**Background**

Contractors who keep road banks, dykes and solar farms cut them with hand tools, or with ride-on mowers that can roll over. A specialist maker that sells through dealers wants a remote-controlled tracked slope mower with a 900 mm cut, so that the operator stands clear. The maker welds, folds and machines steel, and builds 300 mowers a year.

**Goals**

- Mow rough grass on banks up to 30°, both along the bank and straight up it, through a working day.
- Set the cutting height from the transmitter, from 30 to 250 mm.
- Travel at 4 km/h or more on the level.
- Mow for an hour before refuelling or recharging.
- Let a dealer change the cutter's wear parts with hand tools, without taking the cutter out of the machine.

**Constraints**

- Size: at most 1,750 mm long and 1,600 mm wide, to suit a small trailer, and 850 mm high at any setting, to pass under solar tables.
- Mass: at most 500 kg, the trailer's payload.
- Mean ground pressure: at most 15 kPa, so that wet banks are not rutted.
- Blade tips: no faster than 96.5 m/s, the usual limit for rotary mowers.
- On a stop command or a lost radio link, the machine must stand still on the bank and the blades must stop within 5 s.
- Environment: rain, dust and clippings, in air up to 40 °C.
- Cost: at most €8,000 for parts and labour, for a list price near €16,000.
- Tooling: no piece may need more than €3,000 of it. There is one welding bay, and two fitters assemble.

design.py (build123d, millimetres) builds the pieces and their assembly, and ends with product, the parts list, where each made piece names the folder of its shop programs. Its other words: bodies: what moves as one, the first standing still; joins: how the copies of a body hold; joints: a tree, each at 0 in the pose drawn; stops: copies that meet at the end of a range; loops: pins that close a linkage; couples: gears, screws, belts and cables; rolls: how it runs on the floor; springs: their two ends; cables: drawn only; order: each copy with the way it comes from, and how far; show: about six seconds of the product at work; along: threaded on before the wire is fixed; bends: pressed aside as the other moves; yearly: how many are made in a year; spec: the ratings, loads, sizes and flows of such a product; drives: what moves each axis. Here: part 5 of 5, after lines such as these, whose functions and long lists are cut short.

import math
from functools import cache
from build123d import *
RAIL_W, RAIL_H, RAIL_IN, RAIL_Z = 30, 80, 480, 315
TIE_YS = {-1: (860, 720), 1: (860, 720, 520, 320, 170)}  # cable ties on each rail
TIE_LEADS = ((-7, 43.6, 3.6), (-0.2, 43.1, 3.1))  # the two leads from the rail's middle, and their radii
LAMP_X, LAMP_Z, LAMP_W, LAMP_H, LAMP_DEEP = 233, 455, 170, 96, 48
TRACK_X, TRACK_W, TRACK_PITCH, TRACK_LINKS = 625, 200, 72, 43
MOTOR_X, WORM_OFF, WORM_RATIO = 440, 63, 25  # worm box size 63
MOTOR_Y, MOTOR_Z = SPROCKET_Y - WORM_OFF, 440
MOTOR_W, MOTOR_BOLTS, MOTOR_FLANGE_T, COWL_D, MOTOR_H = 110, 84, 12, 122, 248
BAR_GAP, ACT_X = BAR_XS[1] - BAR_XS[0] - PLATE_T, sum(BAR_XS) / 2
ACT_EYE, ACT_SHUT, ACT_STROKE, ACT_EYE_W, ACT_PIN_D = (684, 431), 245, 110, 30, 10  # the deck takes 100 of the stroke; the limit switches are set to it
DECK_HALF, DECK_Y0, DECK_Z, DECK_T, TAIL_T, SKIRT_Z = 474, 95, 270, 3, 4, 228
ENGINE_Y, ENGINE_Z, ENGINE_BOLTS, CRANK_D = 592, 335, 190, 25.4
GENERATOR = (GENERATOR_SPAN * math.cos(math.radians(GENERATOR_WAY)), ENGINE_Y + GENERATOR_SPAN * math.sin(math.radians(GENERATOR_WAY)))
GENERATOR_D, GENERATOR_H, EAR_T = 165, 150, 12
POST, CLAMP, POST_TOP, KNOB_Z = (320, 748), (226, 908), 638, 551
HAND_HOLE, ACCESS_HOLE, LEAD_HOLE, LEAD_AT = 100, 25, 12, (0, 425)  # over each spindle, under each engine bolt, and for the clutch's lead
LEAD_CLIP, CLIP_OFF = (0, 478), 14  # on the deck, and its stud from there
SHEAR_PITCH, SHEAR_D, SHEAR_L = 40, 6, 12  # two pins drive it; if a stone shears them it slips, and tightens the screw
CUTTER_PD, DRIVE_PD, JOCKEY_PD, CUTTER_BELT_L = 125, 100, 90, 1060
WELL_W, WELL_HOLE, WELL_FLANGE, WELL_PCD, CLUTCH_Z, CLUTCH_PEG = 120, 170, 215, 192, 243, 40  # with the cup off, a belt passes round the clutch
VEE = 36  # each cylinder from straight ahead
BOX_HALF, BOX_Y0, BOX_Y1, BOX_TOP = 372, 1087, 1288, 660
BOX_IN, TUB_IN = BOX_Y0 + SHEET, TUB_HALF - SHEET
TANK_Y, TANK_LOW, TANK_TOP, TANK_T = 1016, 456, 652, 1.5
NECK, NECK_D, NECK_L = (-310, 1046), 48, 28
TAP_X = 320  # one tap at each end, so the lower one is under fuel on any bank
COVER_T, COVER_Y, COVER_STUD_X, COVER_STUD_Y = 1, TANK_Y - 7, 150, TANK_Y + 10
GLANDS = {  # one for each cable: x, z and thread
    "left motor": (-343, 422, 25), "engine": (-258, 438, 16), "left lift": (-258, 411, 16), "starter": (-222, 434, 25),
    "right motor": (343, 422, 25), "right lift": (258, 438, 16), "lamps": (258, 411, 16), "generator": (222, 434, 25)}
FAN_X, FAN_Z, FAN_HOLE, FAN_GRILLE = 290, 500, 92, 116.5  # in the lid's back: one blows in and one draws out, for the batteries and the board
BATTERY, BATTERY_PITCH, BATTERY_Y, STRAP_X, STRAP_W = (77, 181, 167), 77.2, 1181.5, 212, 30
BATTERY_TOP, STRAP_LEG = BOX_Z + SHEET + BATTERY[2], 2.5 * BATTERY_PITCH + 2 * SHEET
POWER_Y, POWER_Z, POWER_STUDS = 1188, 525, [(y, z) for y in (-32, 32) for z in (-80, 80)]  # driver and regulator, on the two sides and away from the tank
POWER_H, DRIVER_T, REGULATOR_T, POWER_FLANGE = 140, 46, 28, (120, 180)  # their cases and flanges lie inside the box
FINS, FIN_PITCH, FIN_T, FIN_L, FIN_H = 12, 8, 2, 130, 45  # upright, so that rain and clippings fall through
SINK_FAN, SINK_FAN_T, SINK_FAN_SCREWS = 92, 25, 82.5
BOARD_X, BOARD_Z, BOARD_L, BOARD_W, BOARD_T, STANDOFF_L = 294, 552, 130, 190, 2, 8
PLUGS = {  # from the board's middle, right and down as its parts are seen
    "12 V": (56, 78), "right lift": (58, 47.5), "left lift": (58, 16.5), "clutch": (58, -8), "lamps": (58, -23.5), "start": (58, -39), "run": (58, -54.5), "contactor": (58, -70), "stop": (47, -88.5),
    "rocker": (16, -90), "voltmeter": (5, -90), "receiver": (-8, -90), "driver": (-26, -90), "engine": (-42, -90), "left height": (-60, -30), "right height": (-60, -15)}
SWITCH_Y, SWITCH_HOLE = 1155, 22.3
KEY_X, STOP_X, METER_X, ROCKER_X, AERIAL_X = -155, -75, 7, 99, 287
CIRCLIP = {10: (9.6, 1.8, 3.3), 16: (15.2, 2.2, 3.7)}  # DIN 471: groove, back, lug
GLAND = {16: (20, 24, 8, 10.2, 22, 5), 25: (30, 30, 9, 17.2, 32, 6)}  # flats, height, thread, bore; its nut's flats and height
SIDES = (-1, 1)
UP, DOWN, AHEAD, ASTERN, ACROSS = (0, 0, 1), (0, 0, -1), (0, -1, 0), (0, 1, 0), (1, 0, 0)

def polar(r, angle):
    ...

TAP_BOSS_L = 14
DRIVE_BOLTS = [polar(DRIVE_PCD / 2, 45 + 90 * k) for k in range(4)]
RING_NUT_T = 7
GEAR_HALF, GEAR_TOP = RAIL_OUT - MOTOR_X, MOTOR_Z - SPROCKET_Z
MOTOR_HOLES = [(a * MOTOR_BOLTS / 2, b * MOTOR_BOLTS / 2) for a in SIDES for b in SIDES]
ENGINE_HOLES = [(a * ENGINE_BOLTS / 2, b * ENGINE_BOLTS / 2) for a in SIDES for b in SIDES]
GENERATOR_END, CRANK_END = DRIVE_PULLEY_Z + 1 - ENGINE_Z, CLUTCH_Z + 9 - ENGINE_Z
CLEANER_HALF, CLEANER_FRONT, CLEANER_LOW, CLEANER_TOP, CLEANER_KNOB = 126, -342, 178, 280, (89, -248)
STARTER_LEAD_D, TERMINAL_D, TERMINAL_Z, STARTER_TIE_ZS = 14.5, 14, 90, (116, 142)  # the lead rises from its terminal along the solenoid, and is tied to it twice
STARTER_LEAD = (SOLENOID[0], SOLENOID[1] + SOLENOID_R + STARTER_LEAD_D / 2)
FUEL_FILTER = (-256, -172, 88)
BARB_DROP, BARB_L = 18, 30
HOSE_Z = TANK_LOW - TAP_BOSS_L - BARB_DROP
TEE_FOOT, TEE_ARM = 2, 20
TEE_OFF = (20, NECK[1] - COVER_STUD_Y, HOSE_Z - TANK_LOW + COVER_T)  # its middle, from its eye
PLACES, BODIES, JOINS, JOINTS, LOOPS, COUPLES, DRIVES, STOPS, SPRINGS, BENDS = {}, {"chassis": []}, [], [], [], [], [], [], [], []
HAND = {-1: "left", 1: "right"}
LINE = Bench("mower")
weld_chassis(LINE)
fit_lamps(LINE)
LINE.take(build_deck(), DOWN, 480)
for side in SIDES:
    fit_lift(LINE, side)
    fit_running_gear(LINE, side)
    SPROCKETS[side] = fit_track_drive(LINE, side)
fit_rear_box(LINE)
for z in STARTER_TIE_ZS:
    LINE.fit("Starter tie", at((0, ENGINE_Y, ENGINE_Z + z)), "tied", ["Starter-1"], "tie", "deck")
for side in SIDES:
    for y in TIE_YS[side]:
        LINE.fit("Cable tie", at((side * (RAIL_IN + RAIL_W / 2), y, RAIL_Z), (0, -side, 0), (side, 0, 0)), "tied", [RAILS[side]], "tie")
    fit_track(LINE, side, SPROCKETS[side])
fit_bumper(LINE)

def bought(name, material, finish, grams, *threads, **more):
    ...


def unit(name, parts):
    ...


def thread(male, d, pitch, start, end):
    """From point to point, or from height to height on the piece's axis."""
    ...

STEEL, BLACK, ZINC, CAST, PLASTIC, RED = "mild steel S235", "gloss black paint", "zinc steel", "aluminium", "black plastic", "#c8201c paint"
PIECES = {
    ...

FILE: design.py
    "Cable tie": bought("cable tie 4.8 x 300, nylon, 220 N", "pa66", PLASTIC, 2, flexible=True),
    "Starter tie": bought("cable tie 4.8 x 370, heat-stabilised nylon, 220 N", "pa66", PLASTIC, 2.5, flexible=True),
    **{f"Circlip {d}": bought(f"shaft circlip DIN 471 {d} x 1, groove {CIRCLIP[d][0]} x 1.1", "spring steel", "blackened spring steel", grams, flexible=True) for d, grams in ((10, 0.35), (16, 0.76))},

    "Spindle nut": bought("thin self-locking nut M16, all-metal lock nut, 24 x 8", "steel", ZINC, 19, thread(False, 16, 2, 0, 8)),
    "Shim ring": bought("shim ring 20 x 28 x 2, steel, DIN 988", "steel strip, cold rolled", "steel", 4.7),
    **{name: bought(f"spring pin 6 x {n}, slotted, ISO 8752", "spring steel", "oiled spring steel", grams) for name, n, grams in (("Spring pin", 45, 6), ("Shear pin", SHEAR_L, 1.6))},
    **{name: bought(f"weld stud M6 x {n}, ISO 13918 PT, steel 4.8, copper plated", STEEL, "copper plated steel", grams, thread(True, 6, 1, 2, n)) for name, n, grams in (("Weld stud", 16, 3), ("Tank stud", 25, 5))},
    "Ring nut": bought("shaft lock nut KM6, M30 x 1.5, with locking insert", "steel", "steel", 43, thread(False, 30, 1.5, 0, RING_NUT_T)),
    "Shaft seal": bought("rotary shaft seal 35 x 55 x 7, type AS, nbr", "rubber NBR", "black rubber", 18),
    **unit("sealed ball bearing 6204-2RS, 20 x 47 x 14", {"Bearing inner ring": ("bearing steel 100Cr6", "ground steel", 33), "Bearing outer ring": ("bearing steel 100Cr6", "ground steel", 74)}),
    **unit("taper roller bearing 32006, 30 x 55 x 17", {"Taper outer ring": ("bearing steel 100Cr6", "ground steel", 56), "Taper inner ring": ("bearing steel 100Cr6", "ground steel", 114)}),
    "Rubber track": bought(f"rubber track {TRACK_W} x {TRACK_PITCH} x {TRACK_LINKS}, with steel cores and cords", "rubber", "black rubber", 27000, flexible=True),
    **{name: bought(f"cogged wedge V-belt XPA {n}, 12.7 x 10", "rubber", "black rubber", grams, flexible=True) for name, n, grams in (("V-belt", CUTTER_BELT_L, 117), ("Generator belt", 907, 100))},
    **unit(f"V-belt idler pulley, section SPA, pitch diameter {JOCKEY_PD}, on a sealed ball bearing, bore 10", {"Jockey hub": ("bearing steel 100Cr6", "ground steel", 50), "Jockey pulley": ("steel", ZINC, 260)}),
    **unit("worm gearbox size 63, 25:1, hollow output shaft 25, oil filled", {
        "Gearbox case": (CAST, CAST, 3600, *[thread(False, 8, 1.25, (s * GEAR_HALF, *p), (s * (GEAR_HALF - 20), *p)) for s in SIDES for p in DRIVE_BOLTS],
                         *[thread(False, 8, 1.25, (x, y - WORM_OFF, GEAR_TOP), (x, y - WORM_OFF, GEAR_TOP - MOTOR_FLANGE_T)) for x, y in MOTOR_HOLES]),
        "Worm": ("case-hardening steel 16MnCr5", "ground steel", 900), "Worm wheel": ("phosphor bronze", "bronze", 1500),
        "Worm bearing": ("bearing steel 100Cr6", "steel", 130), "Worm wheel bearing": ("bearing steel 100Cr6", "steel", 240)}),
    **unit("brushless motor 48 V 1500 W 2900 rpm, with Hall sensors, winding thermistor and spring-applied brake", {
        "Motor housing": (CAST, CAST, 2000), "Motor stator": ("electrical steel and copper", "copper", 3600), "Motor rotor": ("steel and magnets", "steel", 1900),
        "Motor brake": ("steel", "blackened steel", 900), "Motor cowl": ("PP", PLASTIC, 150), "Motor bearing": ("bearing steel 100Cr6", "steel", 105)}),
    **unit(f"linear actuator 12 V 3000 N, 6 mm/s, stroke {ACT_STROKE}, self-locking, with adjustable limit switches and a position potentiometer", {
        "Actuator housing": (CAST, CAST, 850), "Actuator motor": ("steel", "black paint", 480), "Actuator rod": ("stainless steel 304", "stainless steel", 260)}),
    **unit("petrol engine, vertical shaft V-twin 764 cc 27 hp 3600 rpm, 12 V starter and charging coil, with silencer, throttle servo and stop relay", {
        "Crankcase": (CAST, CAST, 23000, *[thread(False, 10, 1.5, (*p, 0), (*p, 24)) for p in ENGINE_HOLES]), "Crankshaft": ("forged steel", "blackened steel", 12000, thread(False, 12, 1.75, CRANK_END, CRANK_END + 30)),
        "Valve cover": (CAST, CAST, 350), "Shroud": ("PP-GF30", "#2a2a2c plastic", 1100), "Fan ring": ("PP", "#d8241e plastic", 100), "Fan screen": ("PP-GF30", PLASTIC, 200),
        "Air cleaner": ("PP", "#2a2a2c plastic", 700), "Carburettor": ("zinc", "dark grey paint", 900), "Engine baffle": ("steel", ZINC, 200), "Silencer": ("steel", "black paint", 2400),
        "Silencer guard": ("steel", "black paint", 600), "Dipstick tube": ("PA6", PLASTIC, 80), "Dipstick cap": ("PA6", "#f0c020 plastic", 30), "Starter": ("steel", "black paint", 2200),
        "Oil filter": ("steel", "black paint", 250), "Fuel filter": ("PA6", "white plastic", 20), "Throttle servo": ("PA6", PLASTIC, 60), "Fuel pump": ("PA6", PLASTIC, 120),
        "Pump bracket": ("steel", "black paint", 60), "Lifting eye": ("steel", ZINC, 90)}),
    **unit("permanent-magnet generator 48 V 5000 W 3600 rpm, three-phase", {
        "Generator case": (CAST, CAST, 7500), "Generator rotor": ("steel and magnets", "steel", 5500, thread(False, 12, 1.75, GENERATOR_END, GENERATOR_END + 26))}),
    **unit("electromagnetic blade clutch-brake 12 V 50 W, 110 N m, bore 25.4, two grooves SPA 125", {"Clutch pulley": ("steel", ZINC, 3300), "Clutch coil": ("steel and copper", "blackened steel", 800)}),
    "Clamp knob": bought("fluted knob 42, M10", "PA6", "#d8241e plastic", 45, thread(False, 10, 1.5, 0, 30)),
    "Loom holder": bought("cable guide post with eye, M12", "PA6", PLASTIC, 30, thread(False, 12, 1.75, 0, 38)),
    **unit("LED work lamp 12 V 36 W, 170 x 96, IP67", {"Lamp housing": (CAST, "black paint", 520), "Lamp reflector": ("PC", "chrome", 90), "Lamp lens": ("PC", "clear", 36)}),
    "Battery": bought("sealed lead-acid battery 12 V 20 Ah, 181 x 77 x 167", "ABS and lead", PLASTIC, 5600),
    **unit("two-channel brushless motor driver 48 V, 2 x 100 A peak, with brake outputs, enable and thermistor inputs, on a through-wall heat sink with gasket and guarded IP68 fan of 130 m3/h", {
        "Track driver": (CAST, CAST, 1850), "Track driver gasket": ("foam EPDM", "black rubber", 1.5), "Track driver fan": ("PBT-GF30", PLASTIC, 170)}),
    **unit("three-phase rectifier-regulator 48 V 100 A, on a through-wall heat sink with gasket and guarded IP68 fan of 130 m3/h", {
        "Regulator": (CAST, CAST, 1200), "Regulator gasket": ("foam EPDM", "black rubber", 1.5), "Regulator fan": ("PBT-GF30", PLASTIC, 170)}),
    "Contactor": bought("DC contactor 48 V 200 A, coil 12 V", "PA6", PLASTIC, 300),
    "Main fuse": bought("bolt-down fuse 58 V 125 A, in its holder", "PA6", PLASTIC, 80),
    "Board fuse": bought("blade fuse 32 V 30 A, in a covered holder", "PA6", PLASTIC, 25),
    "Filter fan": bought("filter fan 12 V 4 W, 43 m3/h, IP54, snap-in 92 x 92", "ABS", PLASTIC, 250),
    "Outlet filter": bought("exhaust filter fan 12 V 4 W, 43 m3/h, IP54, snap-in 92 x 92", "ABS", PLASTIC, 250),
    "Receiver": bought("radio receiver 2.4 GHz 5 V, 10 channels, with fail-safe", "ABS", PLASTIC, 25),
    "Aerial": bought("stud aerial 2.4 GHz, M10", "brass", "chrome", 45, thread(True, 10, 1.5, 0, -12)),
    "Voltmeter": bought("panel voltmeter 8 to 100 V, snap-in, IP65 with its gasket", "ABS", PLASTIC, 20),
    "Rocker switch": bought("momentary rocker switch 12 V 10 A, snap-in 19 x 13, IP65 with its gasket", "PA6", "#d8241e plastic", 5),
    **unit("ignition key switch 12 V 30 A, for a 22 mm hole", {"Key switch": ("zinc", "chrome", 60, thread(True, 22, 1, 0, -14)), "Switch key": ("brass", "chrome", 8)}),
    **unit("latching mushroom stop button 40 mm, two break contacts 10 A, for a 22 mm hole", {"Stop switch": ("PA6", PLASTIC, 45, thread(True, 22, 1, 0, -14)), "Stop button": ("PA6", "#d8241e plastic", 14)}),
    "Switch nut": bought("slotted ring or lock nut M22x1, knurled, 28 x 3.5", "brass", "nickel", 7, thread(False, 22, 1, 0, 3.5)),
    **{f"Gland M{d}": bought(f"nylon cable gland M{d} x 1.5 for cable {takes} mm, IP68, with sealing ring, without locknut", "PA6", PLASTIC, grams, thread(True, d, 1.5, 0, -GLAND[d][2]))
       for d, takes, grams in ((16, "4.5 to 10", 8), (25, "9 to 17", 19))},
    **{f"Gland nut M{d}": bought(f"gland locknut M{d} x 1.5, nylon", "PA6", PLASTIC, grams, thread(False, d, 1.5, 0, GLAND[d][5])) for d, grams in ((16, 1.5), (25, 3))},
    "Filler cap": bought("fuel cap M48 x 2, with a roll-over vent valve", "HDPE", "#2c6fc0 plastic", 55, thread(False, NECK_D, 2, 0, -12)),
    "Fuel tap": bought("fuel tap M14 x 1.5, for hose 6, with a mesh pick-up that closes itself when it is uncovered", "zinc", "zinc", 70, thread(True, 14, 1.5, 0, -12)),
}


def cable(d, finish, *way):
    """A way lists points, each with its direction where that is fixed, and the body that the following points lie on."""
    body, points = "chassis", []
    for item in way:
        if isinstance(item, str):
            body = item
        else:
            points.append((body, Vector(item[:3]), item[3:]))
    through = []
    for k, (body, p, given) in enumerate(points):
        chords = [(b[1] - a[1]).normalized() for a, b in zip(points[max(k - 1, 0):k + 1], points[max(k - 1, 0) + 1:k + 2])]
        heading = Vector(given[0]) if given else sum(chords, Vector())
        through.append([body, tuple(p), tuple(round(c, 3) for c in heading.normalized())])
    return {"d": d, "finish": finish, "through": through}


def gland(name, heading):
    """Straight through a gland."""
    x, z, _ = GLANDS[name]
    return [(x, y, z, heading) for y in (BOX_Y0 - 34, BOX_IN + 10)[::heading[1]]]


def on_rail(s, lead, ys):
    """Along a side rail, through its ties."""
    x, z, _ = TIE_LEADS[lead]
    return [(s * (RAIL_IN + RAIL_W / 2 + x), y, RAIL_Z + z, AHEAD) for y in ys]


def plug(name, heading, aside=0):
    return BOARD_X - PLUGS[name][0] + aside, BOARD_FACE, BOARD_Z - PLUGS[name][1], heading


def pole(k, sign):
    """A terminal of that battery, counted from the middle one."""
    return k * BATTERY_PITCH + sign * 24, BATTERY_Y - BATTERY[1] / 2 + 45, BATTERY_TOP + 6


def over_batteries(x0, x1, y, z=584):
    return [(x, y, z, (math.copysign(1, x1 - x0), 0, 0)) for x in (x0, x1)]


def on_driver(y, z=580):
    return DRIVER_T - TUB_IN, y, z, LEFT


def on_regulator(y, heading, z=580):
    return TUB_IN - REGULATOR_T, y, z, heading


LEFT, ORANGE, DARK, LIVE = (-1, 0, 0), "#f05a1e rubber", "black rubber", "red rubber"
BOARD_FACE = BOX_Y0 + STANDOFF_L + BOARD_T
ACT_LEAD = (ACT_EYE[0] - 24, ACT_EYE[1] + 44)
FAN_LEAD = (POWER_Y + 4 * FIN_PITCH, POWER_Z + FIN_L / 2 - 6)  # between two fins
TEE = (TEE_OFF[0] - COVER_STUD_X, NECK[1], HOSE_Z)

# Where single cores enter a sheath:
STARTER_TAILS, LOOM_TAILS = (2 * BATTERY_PITCH, pole(2, 1)[1] + 20, BATTERY_TOP + 12), (226, 1150, 604)
LIFT_TAILS = {-1: (236, 1140, 546), 1: (244, 1132, 502)}

# 48 V rail: four batteries in series > 125 A fuse > contactor > two-channel driver, in 16 mm2 with silicone insulation.
#   The generator (5 kW; three phases of 10 mm2) feeds the rectifier-regulator, which joins the rail between the fuse and the contactor.
#   Each track motor (37 A rated, 90 A peak) has one orange lead from the driver: three phases of 6 mm2, five Hall cores, two for the brake and one for the thermistor.
#   The driver's signal lead brings this rail's voltage, fused, to the board and the voltmeter.
#   Driver and regulator each feed the fan on their own heat sink (12 V, 0.4 A), by a two-core lead that is potted into the flange.
# 12 V rail: the engine's coil (15 A) > fifth battery > 30 A fuse > key switch > control board, in 4 mm2. The starter (120 A) has its own twin lead.
#   On the board a 30 A master relay feeds a fuse and a 16 A relay for each output, and each coil or motor has its suppressor:
#   each lift actuator (4.5 A under the deck's weight, reversing; 10 A fuse, 1.5 mm2), the clutch (4 A; 7.5 A fuse, 1 mm2), the lamps (6 A; 10 A fuse, 1 mm2),
#   the engine's start (3 A; 5 A fuse) and run circuits (1 A; 3 A fuse), and the contactor's coil with the box's two fans (1.6 A; 3 A fuse, 0.5 mm2).
#   The run circuit holds the fuel valve open and the engine's stop relay off. The engine loom also carries the clutch, the throttle servo and the oil pressure switch.
#   Each actuator's lead has three more cores for its potentiometer; the controller rests the leading side, and so keeps the deck level.
# 5 V rails, behind a 3 A fuse: a step-down converter (3 A) for the servo alone; a regulator (0.1 A used) for microcontroller, receiver and potentiometers.
#   The board sends speed and steering pulses and an enable to the driver.
# Stop button: one contact breaks the contactor's coil, so the motors lose power and their brakes close; the other drops the master relay, and with it every output.
#   The master relay holds itself, so releasing the button starts nothing: the rocker resets it, and the controller, which sees the stop, then waits for centred sticks.
#   The controller's own relay lies in series with the contactor's coil, and opens on a stop from the transmitter or a lost link.
# The starter's lead stands in an arch between its gland and its ties, above the rear crossmember and the fuel hose.
# Leads to the deck hang free, with slack for its whole travel. Crimped lugs, plugs and hose clips are not drawn
CABLES = [
    *[cable(15, ORANGE, (s * MOTOR_X + 18, MOTOR_Y - 57, 640, (0, -3, -2)), (s * MOTOR_X + 20, 980, 586), (s * 462, 978, 504), (s * 440, 986, 454), (s * 364, 1006, 426), *gland(f"{HAND[s]} motor", ASTERN), *inside)
      for s, inside in ((-1, [(-330, 1160, 420), (-275, 1205, 432), (-228, 1200, 495), (-235, 1165, 555), on_driver(1135)]),
                        (1, [(330, 1165, 420), (275, 1215, 435), (232, 1224, 500), (205, 1228, 566), *over_batteries(130, -180, 1228, 588), on_driver(1215)]))],
    cable(15, DARK, "deck", (GENERATOR[0] + 36, GENERATOR[1] - 56, ENGINE_Z + GENERATOR_H, UP), (POST[0] - 64, POST[1] - 40, 546), (POST[0] - 38, POST[1] - 50, 604), (POST[0] - 24, POST[1] - 8, POST_TOP - 8, ASTERN), (POST[0] - 24, POST[1] + 12, POST_TOP - 8, ASTERN),
          (300, 835, 585), (294, 885, 470), "chassis", (258, 965, 436), *gland("generator", ASTERN), (226, 1158, 455), (236, 1182, 520), (278, 1182, 574), on_regulator(1182, ACROSS)),
    cable(8, LIVE, on_regulator(1212, LEFT), *over_batteries(200, 40, 1214, 606), (-14, 1185, 622), (-20, BOX_IN + 38, 630, AHEAD)),
    cable(8, DARK, on_regulator(1200, LEFT), *over_batteries(200, -128, 1202, 604), (-170, 1185, 602), (*pole(-2, -1), (0, -1, -0.4))),
    *[cable(8, DARK, (*pole(k, 1)[:2], BATTERY_TOP + 5), (*pole(k + 1, -1)[:2], BATTERY_TOP + 5)) for k in (-2, -1, 0)],
    cable(8, LIVE, (*pole(1, 1), (-1, 0, 0.5)), (20, 1142, 590, LEFT), (-60, 1142, 592, LEFT), (-125, BOX_IN + 26, 612, (-1, -1, 0.4))),
    cable(8, LIVE, (-84, BOX_IN + 16, 621), (-31, BOX_IN + 16, 621)),
    cable(8, LIVE, (-10, BOX_IN + 24, 602, (-1, 0, -0.6)), (-80, BOX_IN + 18, 586, LEFT), on_driver(1112, 588)),
    cable(8, DARK, (*pole(-2, -1), (-1, 0, 0.1)), on_driver(1116, 572)),
    *[cable(6, finish, pole(2, sign), STARTER_TAILS) for finish, sign in ((LIVE, 1), (DARK, -1))],
    cable(STARTER_LEAD_D, DARK, (*STARTER_TAILS, (0, 1, 0.2)), (135, 1222, 603), *over_batteries(50, -140, 1254, 586), (-208, 1236, 560), (-216, 1212, 490), (-220, 1160, 440), *gland("starter", AHEAD),
          (-225, 992, 450), (-235, 930, 510), (-226, 865, 568), (-202, 812, 582), (-176, 768, 560),
          "deck", *[(STARTER_LEAD[0], ENGINE_Y + STARTER_LEAD[1], ENGINE_Z + z, DOWN) for z in (*STARTER_TIE_ZS[::-1], TERMINAL_Z + TERMINAL_D / 2)]),
    *[cable(4, DARK, plug(name, ASTERN), LOOM_TAILS) for name in ("clutch", "start", "run", "engine")],
    cable(9.5, DARK, (*LOOM_TAILS, (-1, 1, 0.3)), *over_batteries(150, -170, 1190, 618), (-252, 1178, 570), (-262, 1172, 490), (-260, 1140, 444), *gland("engine", AHEAD), (-258, 985, 448), (-268, 890, 530),
          "deck", (-240, 760, 500), (-215, 640, 480), (-118, ENGINE_Y + 20, ENGINE_Z + 145, ACROSS)),
    cable(5, DARK, "deck", (LEAD_AT[0], ENGINE_Y - 124, ENGINE_Z + 70, AHEAD), (*LEAD_AT, ENGINE_Z + 25, DOWN), (*LEAD_AT, ENGINE_Z - 20, DOWN),
          *[(LEAD_CLIP[0], LEAD_CLIP[1] + y, DECK_Z + 4.5, ASTERN) for y in (-10, 26)], (0, ENGINE_Y - 52, CLUTCH_Z + 7, (0, 1, -1))),
    *[cable(3, DARK, plug(f"{HAND[s]} height", ASTERN), (315, 1128, 566 - 6 * s), LIFT_TAILS[s]) for s in SIDES],
    *[cable(4, DARK, plug(f"{HAND[s]} lift", ASTERN), LIFT_TAILS[s]) for s in SIDES],
    *[cable(7, DARK, LIFT_TAILS[s], *inside, *gland(f"{HAND[s]} lift", AHEAD), (s * 290, 1008, 406), (s * 400, 1002, 402), (s * 468, 972, 401), *on_rail(s, 0, (905, *TIE_YS[s][:2])),
            (s * 478, 684, 378), (s * 470, 694, 430), (s * 456, 702, 470), f"{HAND[s]} actuator", (s * ACT_X, *ACT_LEAD, AHEAD))
      for s, inside in ((-1, [(214, 1172, 584), *over_batteries(150, -170, 1192, 594), (-255, 1186, 550), (-272, 1178, 460), (-264, 1145, 415)]), (1, [(256, 1160, 476), (258, 1140, 442)]))],
    cable(6, DARK, plug("lamps", ASTERN), (256, 1146, 556), (272, 1168, 480), (264, 1145, 416), *gland("lamps", AHEAD), (290, 1016, 401), (410, 1010, 400), (482, 975, 400), *on_rail(1, 1, (905, *TIE_YS[1])),
          (484, 90, 360), (466, 50, 354), (452, 14, 335), (425, 6, 332, LEFT), (385, 6, 332, LEFT), (352, 30, 332), (345, 72, 338), (315, 92, 400), (LAMP_X + 36, LAMP_DEEP - 10, LAMP_Z, AHEAD)),
    cable(6, DARK, (LAMP_X - 36, LAMP_DEEP - 10, LAMP_Z - 30, ASTERN), (165, 76, 385), (80, 50, 340, LEFT), (-80, 50, 340, LEFT), (-165, 76, 385), (36 - LAMP_X, LAMP_DEEP - 10, LAMP_Z - 30, AHEAD)),
    cable(4, LIVE, (*pole(2, 1), UP), (177, BOX_IN + 22, 607, AHEAD)),
    cable(4, LIVE, (190, BOX_IN + 22, 615, ASTERN), (160, 1165, 608), *over_batteries(100, -110, 1174, 600), (KEY_X + 8, SWITCH_Y + 8, BOX_TOP - 42, (-1, -1, 0.5))),
    cable(4, DARK, (*pole(2, -1), UP), (165, 1122, 592), (212, 1128, 560), (222, 1130, 490), plug("12 V", AHEAD, 5)),
    cable(4, LIVE, (KEY_X, SWITCH_Y + 8, 640, ASTERN), *over_batteries(KEY_X + 30, 150, 1186, 640), (210, 1155, 570), (220, 1140, 495), plug("12 V", AHEAD, -5)),
    *[cable(4, DARK, (STOP_X - 4 * s, SWITCH_Y + 8, 630, ASTERN), *over_batteries(STOP_X + 36, 190, 1192 + 2.5 * s, 630), plug("stop", AHEAD, 7.5 + 5 * s)) for s in SIDES],
    *[cable(4, DARK, (x, SWITCH_Y, z, DOWN), (x + 25, y, z - 14, ACROSS), (245, y, 628, ACROSS), plug(name, AHEAD))
      for x, y, z, name in ((METER_X, 1164, BOX_TOP - 20, "voltmeter"), (ROCKER_X, 1150, BOX_TOP - 17, "rocker"))],
    cable(3, DARK, (AERIAL_X, SWITCH_Y, BOX_TOP - 12, DOWN), (250, 1140, 636, LEFT), (160, 1130, 636, LEFT), (122, BOX_IN + 18, 628, AHEAD)),
    cable(3, DARK, (-AERIAL_X, SWITCH_Y, BOX_TOP - 12, DOWN), (-265, 1158, 634, ACROSS), (-190, 1136, 644, ACROSS), (60, 1134, 644, ACROSS), (102, BOX_IN + 18, 628, AHEAD)),
    cable(3, DARK, (120, BOX_IN + 18, 610, ASTERN), (160, 1128, 622, ACROSS), (270, 1128, 632, ACROSS), plug("receiver", AHEAD)),
    cable(4, DARK, (31, BOX_IN + 28, 608, ACROSS), (190, 1134, 602, ACROSS), plug("contactor", AHEAD)),
    *[cable(4, DARK, (20 + 4 * s, BOX_IN + 38, 610, ASTERN), (20 + 10 * s, 1195, 612), *over_batteries(20 + s * 60, s * 190, 1226, 612), (s * 250, 1208, 572), (s * (FAN_X - 25), BOX_Y1 - 50, FAN_Z + 36, ASTERN)) for s in SIDES],
    *[cable(3, DARK, (s * (TUB_IN + FIN_H + SINK_FAN_T / 2), FAN_LEAD[0], POWER_Z + SINK_FAN / 2, UP), *[(s * x, *FAN_LEAD, (-s, 0, 0)) for x in (TUB_IN + FIN_H, TUB_IN)]) for s in SIDES],
    cable(5, DARK, plug("driver", ASTERN), (275, 1186, 630), *over_batteries(170, -190, 1206, 626), on_driver(1180)),
    # choke cable, round the right valve cover
    cable(5, DARK, "deck", *[(x, ENGINE_Y + y, ENGINE_Z + z, *heading) for x, y, z, *heading in (
        (124, 0, 95, ACROSS), (230, -15, 90), (275, -118, 85), (270, -211, 85), (242, -282, 85), (197, -331, 85), (150, -345, 90), (110, -318, 112), (53, -296, 106, LEFT))]),
    # fuel hose: both taps > tee > filter > pump > carburettor
    *[cable(10, DARK, (s * (TAP_X - BARB_L), *TEE[1:], (-s, 0, 0)), (s * 222, TEE[1], HOSE_Z - 6, (-s, 0, 0)), (TEE[0] + s * TEE_ARM, *TEE[1:], (-s, 0, 0))) for s in SIDES],
    cable(10, DARK, (TEE[0], TEE[1] - TEE_ARM, HOSE_Z, AHEAD), (-175, 955, 420), (-300, 890, 425), (-335, 790, 440), "deck", (-275, 650, 440), (FUEL_FILTER[0], ENGINE_Y + FUEL_FILTER[1] + 38, ENGINE_Z + FUEL_FILTER[2], AHEAD)),
    cable(8, DARK, "deck", (FUEL_FILTER[0], ENGINE_Y + FUEL_FILTER[1] - 38, ENGINE_Z + FUEL_FILTER[2], AHEAD), (-280, 345, 465), (-292, 385, 520), (-262, 410, 546), (-219, 390, 547, (*polar(1, -VEE), 0))),
    cable(8, DARK, "deck", (-151, 341, 547), (-CLEANER_HALF, 323, 547)),
]

product = {
    "name": "Remote-controlled tracked slope mower",
    "yearly": 300,
    "pieces": PIECES,
    "bodies": BODIES,
    "joins": JOINS,
    "joints": JOINTS,
    "loops": LOOPS,
    "couples": COUPLES,
    "drives": DRIVES,
    "stops": STOPS,
    "springs": SPRINGS,
    "bends": BENDS,
    "rolls": {"along": AHEAD, "wheels": []},  # it runs on its tracks, which the sprockets wind 2 mm a degree
    "cables": CABLES,
    "order": LINE.steps,
    "show": [
        {"light": True, "seconds": 0.5},
        {"move": {"deck": -140}, "seconds": 1.5},
        {"move": {"roll": 600, "left track": 300, "right track": 300, "crankshaft": -2160}, "seconds": 3, "steady": True},
        {"move": {"deck": 0}, "seconds": 1.5}],
    "spec": {"grams": 406000, "size": [1450, 1560, 690], "volts": 48,
             "flows": [{"of": "petrol", "bar": 0, "in": [*NECK, TANK_TOP + NECK_L / 2], "out": [s * TAP_X, NECK[1], TANK_LOW - TAP_BOSS_L / 2], "bore": 5} for s in SIDES]},  # from the filler to each tap
}
